Hi, the small fabricators and farm workshops that buy our benders keep asking for a way to cut steel without a torch or mains power. I want us to make a hand-operated bench shear. One person should be able to cut mild steel plate and flat bar up to 6 mm and round rod up to 13 mm. Sheets can be any length, so a cut has to be able to carry on past the length of the blades. It must take the handle we already sell with the benders: 40 mm wide, 2.7 kg, two M12 bolts 40 mm apart, grip 1 m from the pivot. I'd like the pull to stay under 500 N.

People work alone with these, so the handle mustn't drop by itself wherever it's left, and the work mustn't tip up when the cut starts. Reckon on 40 cuts a day for ten years in an unheated shop, mostly 3 mm sheet, with 6 mm about ten times a week. After a regrind the owner should be able to get a clean cut back with ordinary hand tools. It bolts to any bench with four M12 bolts. We send it by parcel without the handle, so it can weigh 25 kg at most and has to fit a 450 x 450 x 200 mm box.

We'd make 3,000 a year. It has to sell at about €450, so I need it out of the factory for under €180. We're a general metalworking firm with presses, a press brake, welding, CNC lathes and mills, laser cutting, grinding and a paint line. Foundries, forges, heat treaters, platers, spring makers and fastener stockists are all within a day's drive.

**Design reasoning**

Positions are in mm: x from the heel end, z up from the bench.

## Forces at the edge and at the hand

With edges about 8° apart, the sloping section in 6 mm plate is 6²/(2 tan 8.3°) = 123 mm². At 320 MPa, with about 0.7 of the thickness sheared before it breaks, that is 28 kN. A 13 mm rod needs 133 mm² × 320 MPa = 42 kN. I take 780 N as the most that an arm pulls on the handle.

Open, the jaw takes 6 mm plate in to x 194, which is 99 mm from the blade pivot at x 95, z 160.

| Drive | Result at the brief's limits | Verdict |
|---|---|---|
| Handle straight on the blade | 28,000 × 99/1000 = 2.8 kN pull | far too heavy |
| Toothed sector and pinion | 100° of handle for 15° of blade: an even 6.7:1 | good, but cut teeth cost more than plain links |
| Lever, links and blade | 8.1:1 open, 5.9:1 at mid stroke, 10:1 closed | chosen |

The lever's crank is 47 mm, the links have 87 mm centres, and they push the blade 278 mm from its pivot. The links are bowed 13 mm. With the lever up, a straight line between their pins passes 34.2 mm from the lever pivot, and a 30 mm wide link beside a boss of 20 mm radius needs 35.

## Letting a long sheet pass

A one-plate frame stops the sheet at its throat. I use two plates in different planes, joined at the heel by a 15 mm bridge. One side of the cut passes over the beam, the other under the bridge and arm.

The bridge is a wedge, 30 mm high at the heel and 12 at the tip, with its underside at z 94 there. An offcut whose top starts at z 113 must drop 19 mm to pass.

A steel casting could take this shape, but needs patterns and more machining. Laser-cut plate, welded, serves the cost better.

The arm is 25 mm plate. Its heel column is 116 wide, and 28 kN at x 260 gives 28,000 × 202/(25 × 116²/6) = 101 MPa in bending, 10 in tension and 58 from the cut lying 25 mm in front of the plate's middle. That is about 170 MPa before the throat's 20 mm radius concentrates it. Each 5 mm more plate adds about 1.8 kg, so a 40 mm arm would break the 25 kg limit.

## Edges that keep their angle

A straight upper edge 63 mm below the pivot would meet the lower one at only 2° near the nose, (63 − 53)/294, and the force would soar. An edge of 800 mm radius keeps the angle between 8° and 13°.

The lower blade stands on a ledge in the beam, so the cutting force does not pass through its four screws. The edges pass each other by only about 1 mm at the nose, and any height ground off them comes out of that. Round screw holes would leave no way to make it up, so the beam has upright slots, and steel strips of 0.5, 1 and 1.5 mm go under the blade for up to 3 mm. Making up for the upper blade lifts the work too, and the closed front link, with its underside at z 113.5, clears 6 mm plate by only 0.5 mm. After a lift of 3 mm it clears 3 mm sheet by as much, and thicker plate that reaches under it stops the lever before the end of its stroke.

## Side thrust and the gap

The cut pushes the upper blade back. Shims behind both main pivots keep blade and lever in line, and the blade's sets a 0.2 mm gap at the heel. A bronze pad, screwed through the arm, sets it at the nose. Both are reset with spanner and screwdriver, and shims come in 0.1 steps.

Rod goes through a 16 mm hole in the blade and a 14 mm die in the arm, aligned with the lever up. They are 60 mm from the blade pivot, as at 89 mm the rod would take up to 42 × 89/5.9 = 630 N at the hand. The stroke moves them 15.6 mm apart, and (16 + 14)/2 = 15 mm is enough to part any rod.

## A handle that stays up, work that stays down

With the lever down, handle, lever and blade ask for an estimated 15 N m. A counterweight would eat the mass limit, so I use a torsion spring of 7 mm wire. It winds 45° on top of 13° preload, of which play takes about 4.5°. At 0.6 N m a degree it reaches 32 N m, or 360 N at the end of its leg, and 360 N × 43 mm = 15.5 N m on the lever. Wire of 6 mm would give about half.

The spring's post also carries a screwed stem with a 66 mm disc. Its rim comes to 9 mm from the cut. Friction under a sprung nut is to hold the post at any angle, which isn't shown against the push of the work.

## Pieces at 3,000 a year

| Pieces | Material | Process and what it asks |
|---|---|---|
| Beam, arm, bridge | S355 | laser cut, milled, welded, painted; seats masked, pivot holes bored in one set-up |
| Feet | S235, 6 mm | laser cut; 13 mm holes, the rear ones behind the arm |
| Lever, two equal links | S355 | laser cut, pivot bores reamed; lever's steps open to the side for milling |
| Upper blade | O1 | laser cut, hardened, ground; stock left for grinding |
| Lower blade | O1 | tapped soft, edge induction hardened, ground |
| Rod die | O1 | turned, hardened through, face ground |
| Packing strips, 250 × 9 | cold-rolled steel strip | cut to length; one of each thickness, loose in the parcel; not in the model yet |
| Wear pad | phosphor bronze | turned; same slot as the die |
| Pivot and link bolts | 42CrMo4 | turned from hexagon bar, blackened |
| Post, stem, disc | C45, S355, S235 | turned, chrome plated |
| Spring | spring steel | coiled; legs set to a gauge |
| Label | PET | die cut |

Bought: screws, nuts, washers, shims, thrust ring, disc spring and the lever's wrapped bush.

## Putting it together

1. Weld feet, beam, bridge and arm; paint.
2. Screw in die and pad, short of their places. Fit the lower blade.
3. Fit the upper blade, raised, with its bolt and shim. Set pad and die and lock them.
4. Fit lever, links and link bolt.
5. Feed the spring's leg through the upper link bolt and mount both.
6. Push the post through the coils, with stem and disc on it, and fit its nut.
7. Make a test cut.

## Against the brief

| Target | Verdict |
|---|---|
| 6 mm plate, 13 mm rod | plate missed as drawn: the bridge's tip will probably yield and needs more section; rod to be tested |
| Any length of cut | missed for stiff plate: a straight 6 mm offcut sloping 10° feeds only until the cut ends at x 224, so the bridge must be reshaped; to be tested for sheet that bends, as 3 mm must drop 110 − 94 = 16 mm by the bridge's tip |
| Pull under 500 N | missed: 340 N at the first bite at x 194, but 780 N at the end of a 70 mm stroke and over 800 with friction; rod takes up to 42 × 60/5.9 = 427 N before friction; 6 mm plate must be cut in 15 mm bites, which end where the drive gives 7.1:1, for 28 × 114/7.1 = 450 N. Whether friction leaves both under 500 must still be measured at the handle: will the buyer take bites that short? |
| Handle never drops | missed: the estimated margin is only 0.4 N m at the worst place; the spring needs thicker wire and more coils, worked out for a clear margin at every angle and 100,000 full strokes. The changes asked for here to spring, hold-down and bridge are not in the model that follows yet; they hold up its release, and so do the 15 mm bites until the buyer answers |
| Work does not tip | missed: the disc reaches from x 237 to 303, so narrow bar must be cut there; the post needs a positive lock and the stem a swivelling foot reaching in to x 194 |
| Ten years' cuts | missed: the frame, still to be tested, is estimated at 10,000 bites of 6 mm, only two for each of the 5,000 cuts asked, and the spring, if every stroke is full, at some tens of thousands against 100,000 |
| Regrind reset by the owner | to be tested; shims, pad and die reset the gap, and packing strips under the lower blade make up for as much as 3 mm of height ground off the edges, but what they make up for the upper blade shortens the stroke in thick plate |
| Existing handle | met: 40 mm seat, two M12 holes 40 apart |
| Four M12 bench bolts | met: 13 mm holes, 344 × 90 apart |
| 25 kg | met: 21.3 kg with the packing strips |
| Parcel box | met: 393 × 391 × 143 with the lever up; lever down it would be about 475 long |
| Unheated shop | to be tested |
| €180 | not costed, which must be done from quotes for 3,000 a year before release; served by welded plate, equal links, a bought bush and standard fasteners |

The thin bridge tip is meant to let the offcut pass, but its corners will probably yield locally at the first full cut. Short bites don't mend that: 10,000 loads are only two bites for each of the 5,000 cuts, and a 70 mm width takes five of 15 mm, so the tip needs more section, to be worked out with the offcut's way. The link pins are soft and greased, the upper blade has no front guide, the rear link acts as the stop, and only friction holds the hold-down's angle. All four stay open: wear of the pins over 100,000 strokes, the blade's hold toward the front and the load on the stop must be worked out, and the hold-down needs its lock.

design.py (build123d, millimetres) builds the pieces and their assembly, and ends with product, the parts list, where each made piece names the folder of its shop programs. Its other words: bodies: what moves as one, the first standing still; joins: how the copies of a body hold; joints: a tree, each at 0 in the pose drawn; after: joints that move first; holds_by: the pair that keeps a setting, or hand, or load; stops: copies that meet at the end of a range; loops: pins that close a linkage; springs: their two ends; order: each copy with the way it comes from, and how far; show: about six seconds of the product at work; stands: false if it is held, hung or bolted down; mounted: what a wall, door or bench holds; set: formed after fitting; yearly: how many are made in a year; spec: the ratings, loads, sizes and flows of such a product; turn: leaves its place by turning.

FILE: design.py
from math import acos, asin, atan2, cos, degrees, radians, sin, sqrt, tan

from build123d import *


def polar(length, angle):
    return Vector(length * cos(radians(angle)), length * sin(radians(angle)))


def bearing(v):
    return degrees(atan2(v.Y, v.X))


# Plates are drawn as seen from the front: x from heel to nose, y up, z from their rear face forward.
# Frame
FOOT_L, FOOT_W, FOOT_T, FOOT_FRONT, FOOT_CORNER, FOOT_R = 58, 115, 6, 31, 18, 2
BENCH_HOLE, BENCH_INSET, BENCH_PITCH = 13, 23, 90  # for M12 bench bolts; the rear ones stand clear of the arm
BEAM_L, BEAM_H, BEAM_T, PLATE_CHAMFER = 390, 100, 20, 1.5
TABLE = FOOT_T + BEAM_H
THROAT, THROAT_TOP, THROAT_R = 116, 138, 20  # its top lies behind the blade
BRIDGE_H, BRIDGE_T, BRIDGE_TIP = 30, 15, 12  # the underside of bridge and arm falls less steeply than the offcut
BRIDGE_VEE, ARM_VEE = 11, 8  # weld bevels along that underside; at the tip the bridge is welded to the beam right through
ARM_TOP, ARM_UNDER, ARM_HEEL, ARM_SLOPE = 262, 128, 170, 40
ARM_T, REAR_CHAMFER = 25, 4
ARM_END, ARM_LIP, ARM_CORNER, ARM_BLEND = 340, 353, 34, 5
HORN_FOOT, HORN_END, HORN_TOP, HORN_W = 304, 347, 303, 25  # behind the lever
TRACK_GAP, TRACK_SHORT = 2.5, 5  # the rear link's head runs in a track in the arm's nose, and at each end beds in a seat of its own shape

# Blades
BLADE_T, BLADE_GAP, SHIM_T = 11.5, 0.2, 1  # the gap is set at the heel by the shims, in steps of 0.1, and at the nose by the wear pad
LOWER_L, LOWER_H, LOWER_PROUD, LOWER_RELIEF = 250, 40, 1, 5
SCREW_D, SCREW_L, SCREW_HOLE, SCREW_PITCH, SCREW_DOWN = 10, 25, 11, 70, 19
PACKING = 3  # how far the screws' slots let the lower blade rise on packing strips after regrinds
SEAT_START, SEAT_R = 124, 10  # the ledge that carries the lower blade
HEEL_R, BLADE_L, CORNER_R = 23, 298, 3
NECK, NECK_R, TIP_X = Vector(35, -30), 20, 42
EDGE_R, EDGE_X, EDGE_DEPTH, EDGE_RELIEF = 800, 50, 63, 8
ROD_AT, ROD_D, ROD_SINK = Vector(59, -10), 16, 18  # close to the pivot, for a light pull
EYE_AT = Vector(278, -3)
# Die and wear pad screw through the arm; each is set up to the blade's back by its slot and locked by a nut
DIE_M, DIE_BORE = 24, 14
PAD_AT, PAD_M = Vector(280, 150), 20  # takes the side thrust of the cut
BACKING_L, NOSE_L, NOSE_UNDER, SLOT_W, SLOT_DEPTH, SLOT_R = 43, 3, 2.3, 4, 3, 0.5

# Linkage
BLADE_PIVOT, LEVER_PIVOT = Vector(95, 160), Vector(327, 249)
LEVER_T, LEVER_L, BOSS_R, LEVER_LEAN = 20, 146, 20, 119
CRANK, CRANK_ANGLE, EAR_R, SWING = 47, 53, 20, 100  # closed, the edges have passed and the front link is still clear of the thickest plate, by 0.5, until packing lifts the lower edge above its first height
STEP_END, STEP_R, SHANK_START, SHANK_SIDE = 45, 12, 63, 31
HANDLE_W, HANDLE_DEPTH, HANDLE_R = 40, 8, 10  # seat for a handle 40 wide
HANDLE_L, HAND = 1000, 780  # the handle that the user fits, 2.7 kg of tube 40 x 20 x 3, and the most that an arm pulls on it in N
HANDLE_HOLES, HANDLE_M, HANDLE_SINK, HANDLE_BOLT_L = (87, 127), 12, 14, 40
HANDLE_TIPS = (-2, 4)  # the two bolts are parked in the lever until the user fits the handle: their tips, from its face
BUSH_D, BUSH_L, BUSH_LEAD, BUSH_JOINT, BUSH_FIT = 20, 20, 0.6, 0.26, 0.025  # wrapped bush ISO 3547: seat H7, journal f7
LINK_L, LINK_W, LINK_T, LINK_BOW = 87, 30, 8, 13
PLAY, RUN_FIT = 0.1, 0.05

# Pivot bolts: head across flats and height, then (diameter, length) of each step.
# The nut draws each main pivot's shoulder tight on its shim and the arm; the journal's length gives the end play.
# The link bolts' journals end short of their washers, so that nut and locknut set theirs. All are greased
BLADE_BORE, LEVER_BORE, LINK_BORE, SHORT = 22, 18, 14, 2
BLADE_M, LEVER_M, LINK_M = 16, 12, 10
BLADE_SEAT, LEVER_SEAT = 17, 13  # reamed in the arm, for fitted shanks as in DIN 609
RING_OD, RING_T = 25, 1  # DIN 988, under the lever bolt's head, picked to suit the lever's thickness
LINK_STACK = 2 * LINK_T + BLADE_T + 4 * PLAY
SHANK_L = SHIM_T + ARM_T - SHORT
BLADE_BOLT = 27, 10, [(BLADE_BORE - RUN_FIT, BLADE_T + RUN_FIT), (BLADE_SEAT - RUN_FIT, SHANK_L), (BLADE_M, 32)]
LEVER_BOLT = 21, 8, [(LEVER_BORE - BUSH_FIT, RING_T + LEVER_T + PLAY), (LEVER_SEAT - RUN_FIT, SHANK_L), (LEVER_M, 25)]
RELIEF_M10 = 7.7, 3  # DIN 76
LINK_BOLT = 17, 7, [(LINK_BORE - RUN_FIT, LINK_STACK - SHORT / 2), RELIEF_M10, (LINK_M, 15)]
SPRING_BOLT = 17, 30, LINK_BOLT[2]
END_CHAMFER, LEAD_IN, HEAD_CROWN = 1, 0.3, 0.4

# Spring and hold-down
POST_AT = Vector(270, 234)
WIRE, COIL_R, COILS, COIL_PITCH, LEG_L, WIRE_HOLE = 7, 18.5, 5.5, 7.4, 116, 7.5  # is to lift the handle from any place in its stroke, but its margin is still too small
TANG_L, TANG_R, TANG_SINK, COIL_OUT, PRELOAD = 14, 12, 20, 4, 13  # the preload also takes up the coils' play on the barrel; the tang's bend lies partly in a countersink
POST_D, POST_L, BARREL_D, BARREL_L, STEM_OUT = 22, 66, 28, 45, 55
POST_BORE, POST_M = 18, 12
POST_SHANK = [(POST_BORE - RUN_FIT, ARM_T - SHORT), (POST_M, 24)]
STEM_M, STEM_L, STEM_THREAD, STEM_REACH, STEM_TILT = 12, 130, 60, 97, 44
STEM_SWING = -12.8, 258.8  # the disc goes from the link bolt, over the heel, to the spring bolt
STEM_RISE = 13  # the run-out of its thread stops it at the post; the thread is drawn plain
DISC_D, DISC_T, RIVET_D, RIVET_HEAD = 66, 8, 8, 11
LABEL_L, LABEL_H, LABEL_T, LABEL_R, LABEL_AT = 76, 40, 0.2, 1, Vector(39, 82)

# Standard parts: across flats, nut, thin nut; washer bore, outside, thickness
NUTS = {10: (16, 8.4, 5), 12: (18, 10.8, 6), 16: (24, 14.8, 8), 20: (30, 18, 10), 24: (36, 21.5, 12)}
WASHERS = {10: (10.5, 20, 2), 12: (13, 24, 2.5), 16: (17, 30, 3)}
PITCHES = {10: 1.5, 12: 1.75, 16: 2, 20: 1.5, 24: 1.5}
SHIMS = {12: (13.5, 30), 16: (17.5, 36)}  # hardened shim washers: bore, outside
HEADS = {10: 6.4, 12: 7.5}
WIDE_WASHER = 13, 37, 3  # ISO 7093 M12
LOCK_OD, LOCK_W, LOCK_T, LOCK_SPLIT = 18.1, 3.5, 2.2, 0.5  # DIN 127 M10, pressed flat
CONE_ID, CONE_OD, CONE_T, CONE_H = 12.2, 25, 1.5, 1.8  # DIN 2093 A25, pressed down from 2.05

# Depths: y of faces and axes, from the plane of the cut
BLADE_Y = BLADE_GAP + BLADE_T
ARM_FACE = BLADE_Y + SHIM_T
ARM_Y = ARM_FACE + ARM_T
BEAM_Y = ARM_FACE - BRIDGE_T
BEAM_FACE = BEAM_Y - BEAM_T
FOOT_Y = BEAM_FACE - FOOT_FRONT + FOOT_W / 2
SEAT_DEPTH = BLADE_T + BEAM_Y
LINK_YS = BLADE_GAP - PLAY, BLADE_Y + PLAY + LINK_T
LINK_HEAD_Y = LINK_YS[0] - LINK_T - PLAY
LEG_OUT = COIL_OUT + COILS * COIL_PITCH
LEG_HOLE_Z = LINK_HEAD_Y - ARM_FACE + LEG_OUT
STEM_Y = ARM_FACE - STEM_OUT


def link_pins(pull):
    top = LEVER_PIVOT + polar(CRANK, CRANK_ANGLE - pull)
    reach, eye = top - BLADE_PIVOT, EYE_AT.length
    return top, BLADE_PIVOT + polar(eye, bearing(reach) - degrees(acos((reach.length**2 + eye**2 - LINK_L**2) / (2 * reach.length * eye))))


# Places that follow from the sizes
RAMP = Vector(0, TABLE - BRIDGE_H), Vector(THROAT, TABLE - BRIDGE_TIP)
LEDGE = TABLE + LOWER_PROUD - LOWER_H
LOWER_X = BEAM_L - LOWER_L
SCREWS = [Vector(BEAM_L - LOWER_L / 2 + k * SCREW_PITCH, TABLE - SCREW_DOWN) for k in (-1.5, -0.5, 0.5, 1.5)]
LOWER_HOLES = [p - Vector(LOWER_X, LEDGE) for p in SCREWS]
BENCH_HOLES = [Vector(BENCH_INSET, side * BENCH_PITCH / 2) for side in (-1, 1)]
EAR_AT = polar(CRANK, CRANK_ANGLE - LEVER_LEAN)
KNEE = Vector(STEP_END, -BOSS_R)
STEP_WALL = KNEE + (Vector(SHANK_START, -SHANK_SIDE) - KNEE) * 2, KNEE, Vector(-1.5 * BOSS_R, -BOSS_R)
TOP_PIN, LOW_PIN = link_pins(0)
BLADE_LEAN = bearing(LOW_PIN - BLADE_PIVOT) - bearing(EYE_AT)
DIE_AT = BLADE_PIVOT + ROD_AT.rotate(Axis.Z, BLADE_LEAN)
EDGE_CENTRE = Vector(EDGE_X, EDGE_R - EDGE_DEPTH)
EDGE_BACK = BLADE_T * tan(radians(EDGE_RELIEF))
LINK_LEAN = bearing(LOW_PIN - TOP_PIN)
LEG_ANGLE = bearing(TOP_PIN - POST_AT) - degrees(asin(COIL_R / (TOP_PIN - POST_AT).length))
TANG_AT = POST_AT + Vector(TANG_R, -COIL_R).rotate(Axis.Z, LEG_ANGLE)
STEM_WAY = polar(1, STEM_TILT - 90)
DISC_AT = POST_AT + STEM_WAY * STEM_REACH
STEM_PITCH = PITCHES[STEM_M]
STEM_TURN = 360 / STEM_PITCH  # degrees a millimetre
DISC_LANDS = TABLE + LOWER_PROUD + (STEM_Y + DISC_D / 2 - END_CHAMFER) * tan(radians(LOWER_RELIEF))  # on the lower blade's bevel
STEM_TRAVEL = POST_AT.Y - STEM_REACH - DISC_T - DISC_LANDS
UP = (Align.CENTER, Align.CENTER, Align.MIN)
DOWN = (Align.CENTER, Align.CENTER, Align.MAX)


def corners(sketch, *points):
    return [sketch.vertices().sort_by_distance(p)[0] for p in points]


def bores(*holes):
    for place, d in holes:
        with Locations(place):
            Hole(d / 2)


def foot_outline():
    with BuildSketch() as outline:
        Rectangle(FOOT_L, FOOT_W, align=(Align.MIN, Align.CENTER))
        chamfer(outline.vertices().group_by(Axis.X)[-1], FOOT_CORNER)
        fillet(outline.vertices(), FOOT_R)
    return outline.sketch


def make_foot():
    with BuildPart() as foot:
        extrude(foot_outline(), FOOT_T)
        bores(*[(p, BENCH_HOLE) for p in BENCH_HOLES])
    return foot.part


def oblong(length, height, corner=(0, 0)):
    with BuildSketch() as outline, Locations(corner):
        Rectangle(length, height, align=Align.MIN)
    return outline.sketch


def make_beam():
    with BuildPart() as beam:
        extrude(oblong(BEAM_L, BEAM_H, (0, FOOT_T)), BEAM_T)
        chamfer(beam.edges().group_by(Axis.Z)[-1].sort_by(Axis.Y)[-1], PLATE_CHAMFER)
        with BuildSketch(), Locations((SEAT_START, LEDGE)):  # seat of the lower blade
            RectangleRounded(BEAM_L, BEAM_H, SEAT_R, align=Align.MIN)
        extrude(amount=SEAT_DEPTH, mode=Mode.SUBTRACT)
        with BuildSketch(), Locations(*[p + Vector(0, PACKING / 2) for p in SCREWS]):  # upright slots, with the screws at their lower ends
            SlotCenterToCenter(PACKING, SCREW_HOLE, rotation=90)
        extrude(amount=BEAM_T, mode=Mode.SUBTRACT)
    return beam.part


def bridge_outline():
    with BuildSketch() as outline:
        Polygon(*RAMP, (THROAT, TABLE), (0, TABLE), align=None)
    return outline.sketch


def weld_vee(thickness, size):
    """What is cut from the front edge of the underside."""
    along = (RAMP[1] - RAMP[0]).normalized()
    with BuildPart() as vee:
        with BuildSketch(Plane(RAMP[0] + Vector(0, 0, thickness) - along * size, x_dir=(0, 0, 1), z_dir=along)):
            RegularPolygon(size, 4)
        extrude(amount=THROAT + 2 * size)
    return vee.part


def make_bridge():
    with BuildPart() as bridge:
        extrude(bridge_outline(), BRIDGE_T)
        add(weld_vee(BRIDGE_T, BRIDGE_VEE), mode=Mode.SUBTRACT)
    return bridge.part


def arm_outline():
    """Without the track, whose edges are left square."""
    shoulder = ((ARM_TOP - ARM_HEEL) / tan(radians(ARM_SLOPE)), ARM_TOP)
    horn = (HORN_END, TOP_PIN.Y), (HORN_END, HORN_TOP), (HORN_END - HORN_W, HORN_TOP), (HORN_FOOT, ARM_TOP)
    nose = (ARM_END, ARM_UNDER), (ARM_LIP, link_pins(SWING)[0].Y), (LEVER_PIVOT.X + CRANK, LEVER_PIVOT.Y)
    with BuildSketch() as outline:
        Polygon(*RAMP, (THROAT, THROAT_TOP), *nose, *horn, shoulder, (0, ARM_HEEL), align=None)
        fillet(corners(outline, (THROAT, THROAT_TOP)), THROAT_R)
        fillet(corners(outline, nose[0]), ARM_CORNER)
        fillet(corners(outline, *horn[1:], shoulder, (0, ARM_HEEL)), ARM_BLEND)
    return outline.sketch


def track_outline():
    inset = degrees(TRACK_SHORT / CRANK)
    with BuildSketch() as outline:
        with BuildLine(mode=Mode.PRIVATE):
            track = CenterArc(LEVER_PIVOT, CRANK, CRANK_ANGLE - inset, 2 * inset - SWING)
        SlotArc(track, LINK_W + 2 * TRACK_GAP)
        for top, low in map(link_pins, (0, SWING)):
            with Locations(top):
                add(link_outline(), rotation=bearing(low - top))
    return outline.sketch


def make_arm():
    with BuildPart() as arm:
        extrude(arm_outline(), ARM_T)
        chamfer(arm.edges().group_by(Axis.Z)[-1], PLATE_CHAMFER)
        chamfer(arm.edges().group_by(Axis.Z)[0], REAR_CHAMFER)
        extrude(track_outline(), ARM_T, dir=(0, 0, 1), mode=Mode.SUBTRACT)
        add(weld_vee(ARM_T, ARM_VEE), mode=Mode.SUBTRACT)
        bores((BLADE_PIVOT, BLADE_SEAT), (LEVER_PIVOT, LEVER_SEAT), (POST_AT, POST_BORE), (DIE_AT, DIE_M), (PAD_AT, PAD_M))
        with Locations(Plane.XY.offset(ARM_T)), Locations(TANG_AT):
            CounterSinkHole(WIRE_HOLE / 2, TANG_SINK / 2, counter_sink_angle=90)
    return arm.part


def backing_steps(m):
    return [(m - NOSE_UNDER, NOSE_L), (m, BACKING_L - NOSE_L)]


def backing_screw(m):
    """z = 0 is the face that meets the blade."""
    with BuildPart() as screw:
        add(shank(backing_steps(m)))
        with BuildSketch(Plane.YZ), Locations((0, -BACKING_L)):
            RectangleRounded(SLOT_W, 2 * SLOT_DEPTH, SLOT_R)
        extrude(amount=m, both=True, mode=Mode.SUBTRACT)
    return screw.part


def make_pad():
    return backing_screw(PAD_M)


def make_die():
    with BuildPart() as die:
        add(backing_screw(DIE_M))
        Hole(DIE_BORE / 2)
    return die.part


def make_lower_blade():
    with BuildPart() as blade:
        with BuildSketch(Plane.YZ):
            Polygon((0, 0), (LOWER_H, 0), (LOWER_H - BLADE_T * tan(radians(LOWER_RELIEF)), BLADE_T), (0, BLADE_T), align=None)
        extrude(amount=LOWER_L)
        bores(*[(p, SCREW_D) for p in LOWER_HOLES])
    return blade.part


def edge_point(x):
    return Vector(x, EDGE_CENTRE.Y - sqrt(EDGE_R**2 - (x - EDGE_X) ** 2))


def blade_outline(stock=0):
    tip, nose = (edge_point(x) - Vector(0, stock) for x in (TIP_X, BLADE_L))
    with BuildSketch() as outline:
        with BuildLine():
            heel = CenterArc((0, 0), HEEL_R, 90, 270 + bearing(NECK) - degrees(acos(HEEL_R / NECK.length)))
            Polyline(heel @ 1, NECK, tip)
            RadiusArc(tip, nose, -EDGE_R)
            Polyline(nose, (BLADE_L, HEEL_R), heel @ 0)
        make_face()
        fillet(corners(outline, NECK), NECK_R)
        fillet(corners(outline, (BLADE_L, HEEL_R)), CORNER_R)
    return outline.sketch


def make_upper_blade():
    with BuildPart() as blade:
        extrude(blade_outline(), BLADE_T)
        with Locations(EDGE_CENTRE):  # the bevel falls away from the cutting face
            Cone(EDGE_R - EDGE_BACK, EDGE_R, BLADE_T, align=UP, mode=Mode.INTERSECT)
        bores(((0, 0), BLADE_BORE), (EYE_AT, LINK_BORE))
        with Locations(Plane.XY.offset(BLADE_T)), Locations(ROD_AT):
            CounterSinkHole(ROD_D / 2, ROD_SINK / 2, counter_sink_angle=90)
    return blade.part


def lever_outline():
    notch = Vector(SHANK_START, -SHANK_SIDE)
    ear_top = EAR_AT + polar(EAR_R, bearing(notch - EAR_AT) - degrees(acos(EAR_R / (notch - EAR_AT).length)))
    with BuildSketch() as outline:
        Polygon((0, BOSS_R), (0, 0), EAR_AT, ear_top, notch, (LEVER_L, -SHANK_SIDE), (LEVER_L, BOSS_R), align=None)
        with Locations(EAR_AT / 2):
            SlotCenterToCenter(CRANK, 2 * EAR_R, rotation=bearing(EAR_AT))
        fillet(outline.vertices().group_by(Axis.X)[-1] + corners(outline, notch), CORNER_R)
    return outline.sketch


def make_lever():
    with BuildPart() as lever:
        extrude(lever_outline(), LEVER_T)
        with BuildSketch(Plane.XY.offset(BLADE_T)) as step:  # the ear is as thick as the blade
            Polygon(*STEP_WALL, (0, -2 * CRANK), (SHANK_START, -2 * CRANK), align=None)
            fillet(corners(step, KNEE), STEP_R)
        extrude(amount=LEVER_T, mode=Mode.SUBTRACT)
        with BuildSketch(), Locations((SHANK_START, -HANDLE_W / 2)):  # the handle bears on the rib that is left
            RectangleRounded(LEVER_L, 2 * HANDLE_W, HANDLE_R, align=Align.MIN)
        extrude(amount=HANDLE_DEPTH, mode=Mode.SUBTRACT)
        bores(((0, 0), BUSH_D), (EAR_AT, LINK_BORE))
        with Locations([(x, 0, LEVER_T) for x in HANDLE_HOLES]):
            CounterSinkHole(HANDLE_M / 2, HANDLE_SINK / 2, counter_sink_angle=90)
    return lever.part


def link_outline():
    with BuildSketch() as outline:
        with BuildLine(mode=Mode.PRIVATE):
            spine = ThreePointArc((0, 0), (LINK_L / 2, LINK_BOW), (LINK_L, 0))
        SlotArc(spine, LINK_W)
    return outline.sketch


def make_link():
    with BuildPart() as link:
        extrude(link_outline(), LINK_T)
        bores(((0, 0), LINK_BORE), ((LINK_L, 0), LINK_BORE))
    return link.part


def hexagon(flats, height, both=False):
    """A hexagon on z = 0, its corners turned off at 30 degrees."""
    r = (flats - HEAD_CROWN) / 2
    drop = (flats - r) * tan(radians(30))
    with BuildPart() as head:
        with BuildSketch():
            RegularPolygon(flats / 2, 6, major_radius=False)
        extrude(amount=height)
        with BuildSketch(Plane.XZ):
            Polygon((r, height), (flats, height - drop), (flats, height), align=None)
            if both:
                Polygon((r, 0), (flats, 0), (flats, drop), align=None)
        revolve(axis=Axis.Z, mode=Mode.SUBTRACT)
    return head.part


def shank(steps):
    with BuildPart() as part:
        z = 0
        for d, length in steps:
            with Locations((0, 0, z)):
                Cylinder(d / 2, length, align=DOWN)
            z -= length
        chamfer(part.edges().sort_by(Axis.Z)[0], END_CHAMFER)
        if steps[0][0] > steps[-1][0]:  # a journal
            chamfer(part.edges().filter_by(GeomType.CIRCLE).group_by(SortBy.RADIUS)[-1].sort_by(Axis.Z)[0], LEAD_IN)
    return part.part


def bolt(flats, height, steps):
    with BuildPart() as part:
        add([hexagon(flats, height), shank(steps)])
    return part.part


def make_blade_bolt():
    return bolt(*BLADE_BOLT)


def make_lever_bolt():
    return bolt(*LEVER_BOLT)


def make_link_bolt():
    return bolt(*LINK_BOLT)


def make_spring_bolt():
    with BuildPart() as part:
        add(bolt(*SPRING_BOLT))
        with Locations(Plane.XZ), Locations((0, LEG_HOLE_Z)):
            Hole(WIRE_HOLE / 2)
    return part.part


def make_spring():
    """z = 0 is the arm's face; the long leg points along x. Lowering the lever winds the coils tighter."""
    with BuildPart() as spring:
        with BuildLine() as path:
            tang = Line((TANG_R, -COIL_R, COIL_OUT - TANG_R - TANG_L), (TANG_R, -COIL_R, COIL_OUT - TANG_R))
            TangentArc(tang @ 1, (0, -COIL_R, COIL_OUT), tangent=(0, 0, 1))
            add(Pos(Z=COIL_OUT) * Rot(Z=-90) * Helix(COIL_PITCH, COILS * COIL_PITCH, COIL_R, lefthand=True, mode=Mode.PRIVATE))
            Line((0, COIL_R, LEG_OUT), (LEG_L, COIL_R, LEG_OUT))
        with BuildSketch(Plane(tang @ 0)):
            Circle(WIRE / 2)
        sweep(path=path.line, is_frenet=True)
    return spring.part

def make_post():
    with BuildPart() as post:
        Cylinder(POST_D / 2, POST_L, align=UP)
        chamfer(post.edges().sort_by(Axis.Z)[-1], END_CHAMFER)
        Cylinder(BARREL_D / 2, BARREL_L, align=UP)
        add(shank(POST_SHANK))
        with Locations(Plane.XZ), Locations((0, STEM_OUT)):
            Hole(STEM_M / 2)
    return post.part


def make_stem():
    """z = 0 is the shoulder on the disc; the knurled spigot is drawn as riveted over."""
    sink = (RIVET_HEAD - RIVET_D) / 2
    with BuildPart() as stem:
        Cylinder(STEM_M / 2, STEM_L, align=UP)
        chamfer(stem.edges().sort_by(Axis.Z)[-1], END_CHAMFER)
        Cylinder(RIVET_D / 2, DISC_T, align=DOWN)
        with Locations((0, 0, -DISC_T)):
            Cone(RIVET_HEAD / 2, RIVET_D / 2, sink, align=UP)
    return stem.part


def make_disc():
    with BuildPart() as disc:
        Cylinder(DISC_D / 2, DISC_T, align=DOWN)
        chamfer(disc.edges().filter_by(GeomType.CIRCLE), END_CHAMFER)
        with Locations(Plane((0, 0, -DISC_T), z_dir=(0, 0, -1))):
            CounterSinkHole(RIVET_D / 2, RIVET_HEAD / 2, counter_sink_angle=90)
    return disc.part


def make_label():
    with BuildPart() as label:
        with BuildSketch():
            RectangleRounded(LABEL_L, LABEL_H, LABEL_R)
        extrude(amount=LABEL_T)
    return label.part


def make_screw(m, length):
    return bolt(NUTS[m][0], HEADS[m], [(m, length)])


def make_nut(m, thin=False, nylon=False):
    with BuildPart() as nut:
        add(hexagon(NUTS[m][0], NUTS[m][1 + thin], both=True))
        if nylon:
            with Locations((0, 0, NUTS[m][1])):
                Cone(0.7 * m, 0.6 * m, 0.3 * m, align=UP)
        Hole(m / 2)
    return nut.part


def make_washer(bore, outside, thickness):
    with BuildPart() as washer:
        Cylinder(outside / 2, thickness, align=UP)
        Hole(bore / 2)
    return washer.part

def make_lock_washer():
    with BuildPart() as washer:
        add(make_washer(LOCK_OD - 2 * LOCK_W, LOCK_OD, LOCK_T))
        with Locations((LOCK_OD / 2, 0, LOCK_T / 2)):
            Box(LOCK_OD / 2, LOCK_SPLIT, LOCK_OD, rotation=(30, 0, 0), mode=Mode.SUBTRACT)
    return washer.part


def make_bush():
    with BuildPart() as bush:
        Cylinder(BUSH_D / 2, BUSH_L, align=UP)
        chamfer(bush.edges().filter_by(GeomType.CIRCLE), BUSH_LEAD, angle=20, reference=bush.faces().filter_by(GeomType.CYLINDER)[0])
        Hole(LEVER_BORE / 2)
        with Locations((BUSH_D / 2, 0)):  # its joint lies away from the load
            Box(BUSH_D, BUSH_JOINT, BUSH_L, align=UP, mode=Mode.SUBTRACT)
    return bush.part


def make_disc_spring():
    with BuildPart() as cone:
        with BuildSketch(Plane.XZ):
            Polygon((CONE_OD / 2, 0), (CONE_OD / 2, CONE_T), (CONE_ID / 2, CONE_H), (CONE_ID / 2, CONE_H - CONE_T), align=None)
        revolve(axis=Axis.Z)
    return cone.part


def front(p, y, turn=0):
    """A place on the shear at depth y, with the piece's z toward the front."""
    return Pos(p.X, y, p.Y) * Rot(X=90) * Rot(Z=turn)


def rear(p, y):
    return Pos(p.X, y, p.Y) * Rot(X=-90)


def xyz(p, y=0):
    return [p.X, y, p.Y]


if __name__ == "__main__":
    origin = Vector(0, 0)
    foot, link, lock_washer = make_foot(), make_link(), make_lock_washer()
    screw, handle_bolt = make_screw(SCREW_D, SCREW_L), make_screw(HANDLE_M, HANDLE_BOLT_L)
    washer = {m: make_washer(*WASHERS[m]) for m in WASHERS}
    nut = {m: make_nut(m) for m in WASHERS}
    locknut = {m: make_nut(m, thin=True) for m in NUTS}
    pins = [(p, LINK_HEAD_Y + LINK_STACK) for p in (TOP_PIN, LOW_PIN)]
    parked = [(LEVER_PIVOT + polar(x, LEVER_LEAN), BLADE_Y - LEVER_T - tip + HANDLE_BOLT_L) for x, tip in zip(HANDLE_HOLES, HANDLE_TIPS)]
    hold_down = Pos(DISC_AT.X, STEM_Y, DISC_AT.Y) * Rot(Y=-STEM_TILT)

    def on_washer(p, y, m):
        return rear(p, y + WASHERS[m][2])

    def on_nut(p, y, m):
        return rear(p, y + WASHERS[m][2] + NUTS[m][1])

    assembly = Compound(children=[
        front(origin, BEAM_Y) * make_beam(),  # Beam-1
        *[Pos(x, FOOT_Y) * Rot(Z=turn) * foot for x, turn in ((0, 0), (BEAM_L, 180))],  # Foot
        front(origin, ARM_FACE) * make_bridge(),  # Bridge-1
        front(origin, ARM_Y) * make_arm(),  # Arm-1
        front(DIE_AT, BLADE_Y + RUN_FIT) * make_die(),  # Rod die-1
        rear(DIE_AT, ARM_Y) * locknut[DIE_M],  # Die nut-1
        front(PAD_AT, BLADE_Y + RUN_FIT) * make_pad(),  # Wear pad-1
        rear(PAD_AT, ARM_Y) * locknut[PAD_M],  # Pad nut-1
        front(LABEL_AT, BEAM_FACE) * make_label(),  # Label-1
        front(Vector(LOWER_X, LEDGE), 0) * make_lower_blade(),  # Lower blade-1
        *[front(p, BEAM_FACE) * washer[SCREW_D] for p in SCREWS],  # Washer M10
        *[front(p, BEAM_FACE - WASHERS[SCREW_D][2]) * lock_washer for p in SCREWS],  # Lock washer
        *[front(p, BEAM_FACE - WASHERS[SCREW_D][2] - LOCK_T) * screw for p in SCREWS],  # Blade screw
        front(BLADE_PIVOT, ARM_FACE) * make_washer(*SHIMS[BLADE_M], SHIM_T),  # Blade shim-1
        front(BLADE_PIVOT, BLADE_Y, BLADE_LEAN) * make_upper_blade(),  # Upper blade-1
        front(BLADE_PIVOT, BLADE_GAP - RUN_FIT, 25) * make_blade_bolt(),  # Blade bolt-1
        rear(BLADE_PIVOT, ARM_Y) * washer[BLADE_M],  # Washer M16-1
        on_washer(BLADE_PIVOT, ARM_Y, BLADE_M) * nut[BLADE_M],  # Nut M16-1
        on_nut(BLADE_PIVOT, ARM_Y, BLADE_M) * locknut[BLADE_M],  # Locknut M16-1
        front(LEVER_PIVOT, ARM_FACE) * make_washer(*SHIMS[LEVER_M], SHIM_T),  # Lever shim-1
        front(LEVER_PIVOT, BLADE_Y, LEVER_LEAN) * make_lever(),  # Lever-1
        front(LEVER_PIVOT, BLADE_Y, LEVER_LEAN) * make_bush(),  # Bush-1
        *[rear(p, y) * handle_bolt for p, y in parked],  # Handle bolt
        *[front(p, y) * washer[HANDLE_M] for p, y in parked],  # Washer M12
        front(LEVER_PIVOT, BLADE_Y - LEVER_T - PLAY) * make_washer(LEVER_BORE + RUN_FIT, RING_OD, RING_T),  # Thrust ring-1
        front(LEVER_PIVOT, BLADE_Y - LEVER_T - PLAY - RING_T) * make_lever_bolt(),  # Lever bolt-1
        rear(LEVER_PIVOT, ARM_Y) * washer[LEVER_M],  # Washer M12-3
        on_washer(LEVER_PIVOT, ARM_Y, LEVER_M) * nut[LEVER_M],  # Nut M12-1
        on_nut(LEVER_PIVOT, ARM_Y, LEVER_M) * locknut[LEVER_M],  # Locknut M12-1
        *[front(TOP_PIN, y, LINK_LEAN) * link for y in LINK_YS],  # Link
        front(TOP_PIN, LINK_HEAD_Y, LEG_ANGLE - 90) * make_spring_bolt(),  # Spring bolt-1
        front(LOW_PIN, LINK_HEAD_Y, 30) * make_link_bolt(),  # Link bolt-1
        *[rear(p, y) * washer[LINK_M] for p, y in pins],  # Washer M10
        *[on_washer(p, y, LINK_M) * nut[LINK_M] for p, y in pins],  # Nut M10
        *[on_nut(p, y, LINK_M) * locknut[LINK_M] for p, y in pins],  # Locknut M10
        front(POST_AT, ARM_FACE, LEG_ANGLE) * make_spring(),  # Spring-1
        front(POST_AT, ARM_FACE, STEM_TILT) * make_post(),  # Post-1
        rear(POST_AT, ARM_Y) * make_washer(*WIDE_WASHER),  # Wide washer-1
        rear(POST_AT, ARM_Y + WIDE_WASHER[2]) * make_disc_spring(),  # Disc spring-1
        rear(POST_AT, ARM_Y + WIDE_WASHER[2] + CONE_H) * make_nut(POST_M, nylon=True),  # Post nut-1
        hold_down * make_stem(),  # Stem-1
        hold_down * make_disc(),  # Disc-1
    ])

BLUE, BLACK, GROUND = "#14b4f0 paint", "blackened steel", "ground steel"
S235, S355, O1, CRMO = "mild steel S235", "structural steel S355", "tool steel O1", "alloy steel 42CrMo4"
C45, BRONZE, SPRING_STEEL = "steel C45", "phosphor bronze", "spring steel"
Y, FRONT, REAR = [0, 1, 0], [0, -1, 0], [0, 1, 0]


def made(name, material, finish, **more):
    return {name: {"folder": name.lower().replace(" ", "_"), "material": material, "finish": finish, **more}}


def shank_thread(steps):
    end = -sum(length for _, length in steps)
    return [{"male": True, "d": steps[-1][0], "pitch": PITCHES[steps[-1][0]], "from": [0, 0, end], "to": [0, 0, end + steps[-1][1]]}]


def tapped(p, m):
    return {"male": False, "d": m, "pitch": PITCHES[m], "from": [p.X, p.Y, 0], "to": [p.X, p.Y, ARM_T]}


def put(way, *copies, travel=70):
    return [{"put": [copy], "from": way, "travel": travel} for copy in copies]


product = {
    "name": "Bench lever shear, 250 mm",
    "yearly": 3000,
    "pieces": {
        **made("Beam", S355, BLUE), **made("Foot", S235, BLUE), **made("Bridge", S355, BLUE),
        **made("Arm", S355, BLUE, threads=[tapped(DIE_AT, DIE_M), tapped(PAD_AT, PAD_M)]),
        **made("Lever", S355, BLUE), **made("Link", S355, BLUE), **made("Upper blade", O1, GROUND), **made("Lower blade", O1, GROUND),
        **made("Wear pad", BRONZE, "bronze", threads=shank_thread(backing_steps(PAD_M))),
        **made("Rod die", O1, GROUND, threads=shank_thread(backing_steps(DIE_M))),
        **made("Blade bolt", CRMO, BLACK, threads=shank_thread(BLADE_BOLT[2])),
        **made("Lever bolt", CRMO, BLACK, threads=shank_thread(LEVER_BOLT[2])),
        **made("Link bolt", CRMO, BLACK), **made("Spring bolt", CRMO, BLACK), **made("Spring", SPRING_STEEL, BLACK),
        **made("Post", C45, "chrome", threads=[{"male": False, "d": STEM_M, "pitch": STEM_PITCH, "from": [0, -POST_D / 2, STEM_OUT], "to": [0, POST_D / 2, STEM_OUT]}]),
        **made("Stem", S355, "chrome", set=True, threads=[{"male": True, "d": STEM_M, "pitch": STEM_PITCH, "from": [0, 0, STEM_L], "to": [0, 0, STEM_L - STEM_THREAD]}]),
        **made("Disc", S235, "chrome"), **made("Label", "PET", "#b0aeb2 plastic"),
        "Blade screw": {"bought": f"ISO4017 M{SCREW_D}x{SCREW_L}", "finish": BLACK},
        "Handle bolt": {"bought": f"ISO4017 M{HANDLE_M}x{HANDLE_BOLT_L}"},
        **{f"Washer M{m}": {"bought": f"ISO7089 M{m}"} for m in WASHERS},
        **{f"Nut M{m}": {"bought": f"ISO4032 M{m}", "finish": BLACK} for m in (LINK_M, LEVER_M, BLADE_M)},
        **{f"Locknut M{m}": {"bought": f"ISO4035 M{m}", "finish": BLACK} for m in (LINK_M, LEVER_M, BLADE_M)},
        **{name: {"bought": f"ISO4035 M{m}x{PITCHES[m]}", "finish": BLACK} for name, m in (("Die nut", DIE_M), ("Pad nut", PAD_M))},
        "Post nut": {"bought": "ISO7040 M12"},
        "Lock washer": {"bought": "spring lock washer M10, DIN 127 B, 10.2 x 18.1 x 2.2", "material": SPRING_STEEL, "finish": "zinc steel", "grams": 2.6},
        "Wide washer": {"bought": "large or penny washer ISO7093 M12, 37 x 3, zinc steel", "material": "mild steel", "finish": "zinc steel", "grams": 22.2},
        "Bush": {"bought": "wrapped composite bush 18 x 20 x 20", "material": "mild steel strip with sintered bronze and PTFE lining", "finish": "tin-plated steel", "grams": 9},
        **{name: {"bought": f"shim washer {SHIMS[m][0]} x {SHIMS[m][1]} x {SHIM_T}, hardened steel", "material": SPRING_STEEL, "finish": "steel", "grams": grams}
           for name, m, grams in (("Blade shim", BLADE_M, 6), ("Lever shim", LEVER_M, 4.5))},
        "Thrust ring": {"bought": f"shim ring {LEVER_BORE} x {RING_OD} x {RING_T}, steel, DIN 988", "material": "steel strip, cold rolled", "finish": BLACK, "grams": 2},
        "Disc spring": {"bought": "disc spring DIN 2093 A, 25 x 12.2 x 1.5, 2930 N", "material": "spring steel 51CrV4", "finish": BLACK, "grams": 4.4},
    },
    "bodies": {
        "frame": ["Beam-1"],
        "lever": ["Lever-1", "Bush-1", "Handle bolt-1", "Handle bolt-2", "Washer M12-1", "Washer M12-2"],
        "front link": ["Link-1"],
        "rear link": ["Link-2"],
        "top pin": ["Spring bolt-1", "Washer M10-5", "Nut M10-1", "Locknut M10-1"],
        "low pin": ["Link bolt-1", "Washer M10-6", "Nut M10-2", "Locknut M10-2"],
        "spring": ["Spring-1"],
        "blade": ["Upper blade-1"],
        "post": ["Post-1", "Wide washer-1", "Disc spring-1", "Post nut-1"],
        "hold-down": ["Stem-1", "Disc-1"],
    },
    # MIG welds: fillets of 4 throat on the feet, and of 6 between the bridge's top and the arm. Both vees under the bridge are filled flush,
    # and its square seams take a sealing run and are dressed; the weld metal is left out
    "joins": [
        ["Foot-1", "Beam-1", "weld"], ["Foot-2", "Beam-1", "weld"], ["Bridge-1", "Beam-1", "weld"], ["Arm-1", "Bridge-1", "weld"],
        ["Bush-1", "Lever-1", "press"], ["Stem-1", "Disc-1", "stake"], ["Label-1", "Beam-1", "glue"],
    ],
    "joints": [
        {"name": "pull", "type": "hinge", "on": "frame", "moves": "lever", "at": xyz(LEVER_PIVOT), "axis": Y, "range": [0, SWING]},
        *[{"name": body, "type": "hinge", "on": "lever", "moves": body, "at": xyz(TOP_PIN), "axis": Y} for body in ("front link", "rear link")],
        {"name": "low pin", "type": "hinge", "on": "blade", "moves": "low pin", "at": xyz(LOW_PIN), "axis": Y},
        # The spring's long leg swings about the post and slides through the spring bolt, which turns with it.
        {"name": "wind", "type": "hinge", "on": "frame", "moves": "spring", "at": xyz(POST_AT), "axis": Y},
        {"name": "leg", "type": "slide", "on": "spring", "moves": "top pin", "at": xyz(TOP_PIN, ARM_FACE - LEG_OUT), "axis": xyz(polar(1, LEG_ANGLE))},
        {"name": "cut", "type": "hinge", "on": "frame", "moves": "blade", "at": xyz(BLADE_PIVOT), "axis": Y},
        {"name": "swing", "type": "hinge", "on": "frame", "moves": "post", "at": xyz(POST_AT), "axis": Y, "range": list(STEM_SWING), "holds_by": ["Post-1", "Arm-1"]},
        {"name": "set", "type": "screw", "on": "post", "moves": "hold-down", "at": xyz(POST_AT, STEM_Y), "axis": xyz(STEM_WAY), "pitch": STEM_PITCH,
         "range": [-STEM_RISE * STEM_TURN, STEM_TRAVEL * STEM_TURN], "after": {"swing": STEM_TILT}},
    ],
    "loops": [
        *[{"between": [body, "low pin"], "at": xyz(LOW_PIN), "axis": Y} for body in ("front link", "rear link")],
        {"between": ["top pin", "lever"], "at": xyz(TOP_PIN), "axis": Y},
    ],
    "stops": [
        *[{"joint": "pull", "at": end, "between": ["Link-2", "Arm-1"]} for end in (0, SWING)],
        *[{"joint": "swing", "at": end, "between": ["Disc-1", met]} for end, met in zip(STEM_SWING, ("Link bolt-1", "Spring bolt-1"))],
        {"joint": "set", "at": STEM_TRAVEL * STEM_TURN, "between": ["Disc-1", "Lower blade-1"]},
    ],
    "springs": [{"copy": "Spring-1", "from": ["frame", xyz(TANG_AT, ARM_FACE - COIL_OUT + TANG_R + TANG_L)], "to": ["top pin", xyz(TOP_PIN, ARM_FACE - LEG_OUT)]}],
    "order": [
        {"put": ["Foot-1", "Foot-2"]}, *put([0, 0, 1], "Beam-1"), *put(REAR, "Bridge-1", "Arm-1"),
        *put(FRONT, "Rod die-1", "Wear pad-1"), *put(REAR, "Lower blade-1"),
        *[{"put": [f"{name}-{n}" for n in (1, 2, 3, 4)], "from": FRONT, "travel": 40} for name in ("Washer M10", "Lock washer", "Blade screw")],
        {"group": "blade", "steps": [{"put": ["Blade bolt-1"]}, *put(REAR, "Upper blade-1", "Blade shim-1", travel=90)]},
        {"put": ["@blade"], "turn": {"at": xyz(BLADE_PIVOT), "axis": Y, "angle": -10}, "from": FRONT, "travel": 90},  # it goes in raised, over the lower blade
        *put(REAR, "Washer M16-1", "Nut M16-1", "Locknut M16-1", "Die nut-1", "Pad nut-1"),
        {"group": "lever", "steps": [{"put": ["Lever-1"]}, *put(FRONT, "Bush-1", "Thrust ring-1", "Lever bolt-1", travel=90),
                                     *put(REAR, "Lever shim-1", "Washer M12-1", "Washer M12-2", "Handle bolt-1", "Handle bolt-2")]},
        *put(FRONT, "@lever", travel=90), *put(REAR, "Washer M12-3", "Nut M12-1", "Locknut M12-1"),
        *put(FRONT, "Link-1"), *put(REAR, "Link-2"), *put(FRONT, "Link bolt-1"), *put(REAR, "Washer M10-6", "Nut M10-2", "Locknut M10-2"),
        {"group": "spring", "steps": [{"put": ["Spring-1"]}, *put(xyz(polar(1, LEG_ANGLE)), "Spring bolt-1")]},
        *put(FRONT, "@spring"), *put(REAR, "Washer M10-5", "Nut M10-1", "Locknut M10-1"),  # the spring is wound by its preload as it goes in
        {"group": "hold-down", "steps": [{"put": ["Stem-1"]}, *put(xyz(STEM_WAY), "Disc-1"), *put(xyz(-STEM_WAY), "Post-1")]},
        *put(FRONT, "@hold-down", travel=110), *put(REAR, "Wide washer-1", "Disc spring-1", "Post nut-1"), *put(FRONT, "Label-1"),
    ],
    "show": [
        {"move": {"swing": STEM_TILT}, "seconds": 0.8},
        {"move": {"set": (STEM_TRAVEL - 6) * STEM_TURN}, "seconds": 1.4},
        {"move": {"pull": SWING}, "seconds": 2.2},
        {"move": {"pull": 0}, "seconds": 1.6},
    ],
    "stands": False,
    "mounted": ["Foot-1", "Foot-2"],
    "spec": {  # mild steel: 13 mm rod, or 6 mm plate in strokes of 70 mm with 28 kN between the edges
        "size": [393, None, 391],
        "grams": 21200,
        "mates": [["Foot-1", f"holes {BENCH_PITCH}"], ["Foot-2", f"holes {BENCH_PITCH}"]],
        "work": [{"drive": "pull", "by": "arm", "out": "cut", "travel": 15, "newtons": 3800000}],
        "loads": [
            {"joint": "pull", "newtons": HAND * HANDLE_L / LEVER_L},
            {"on": "Lower blade-1", "newtons": 28000, "way": [0, 0, -1], "at": [210, -2, TABLE + LOWER_PROUD]},
        ],
    },
}
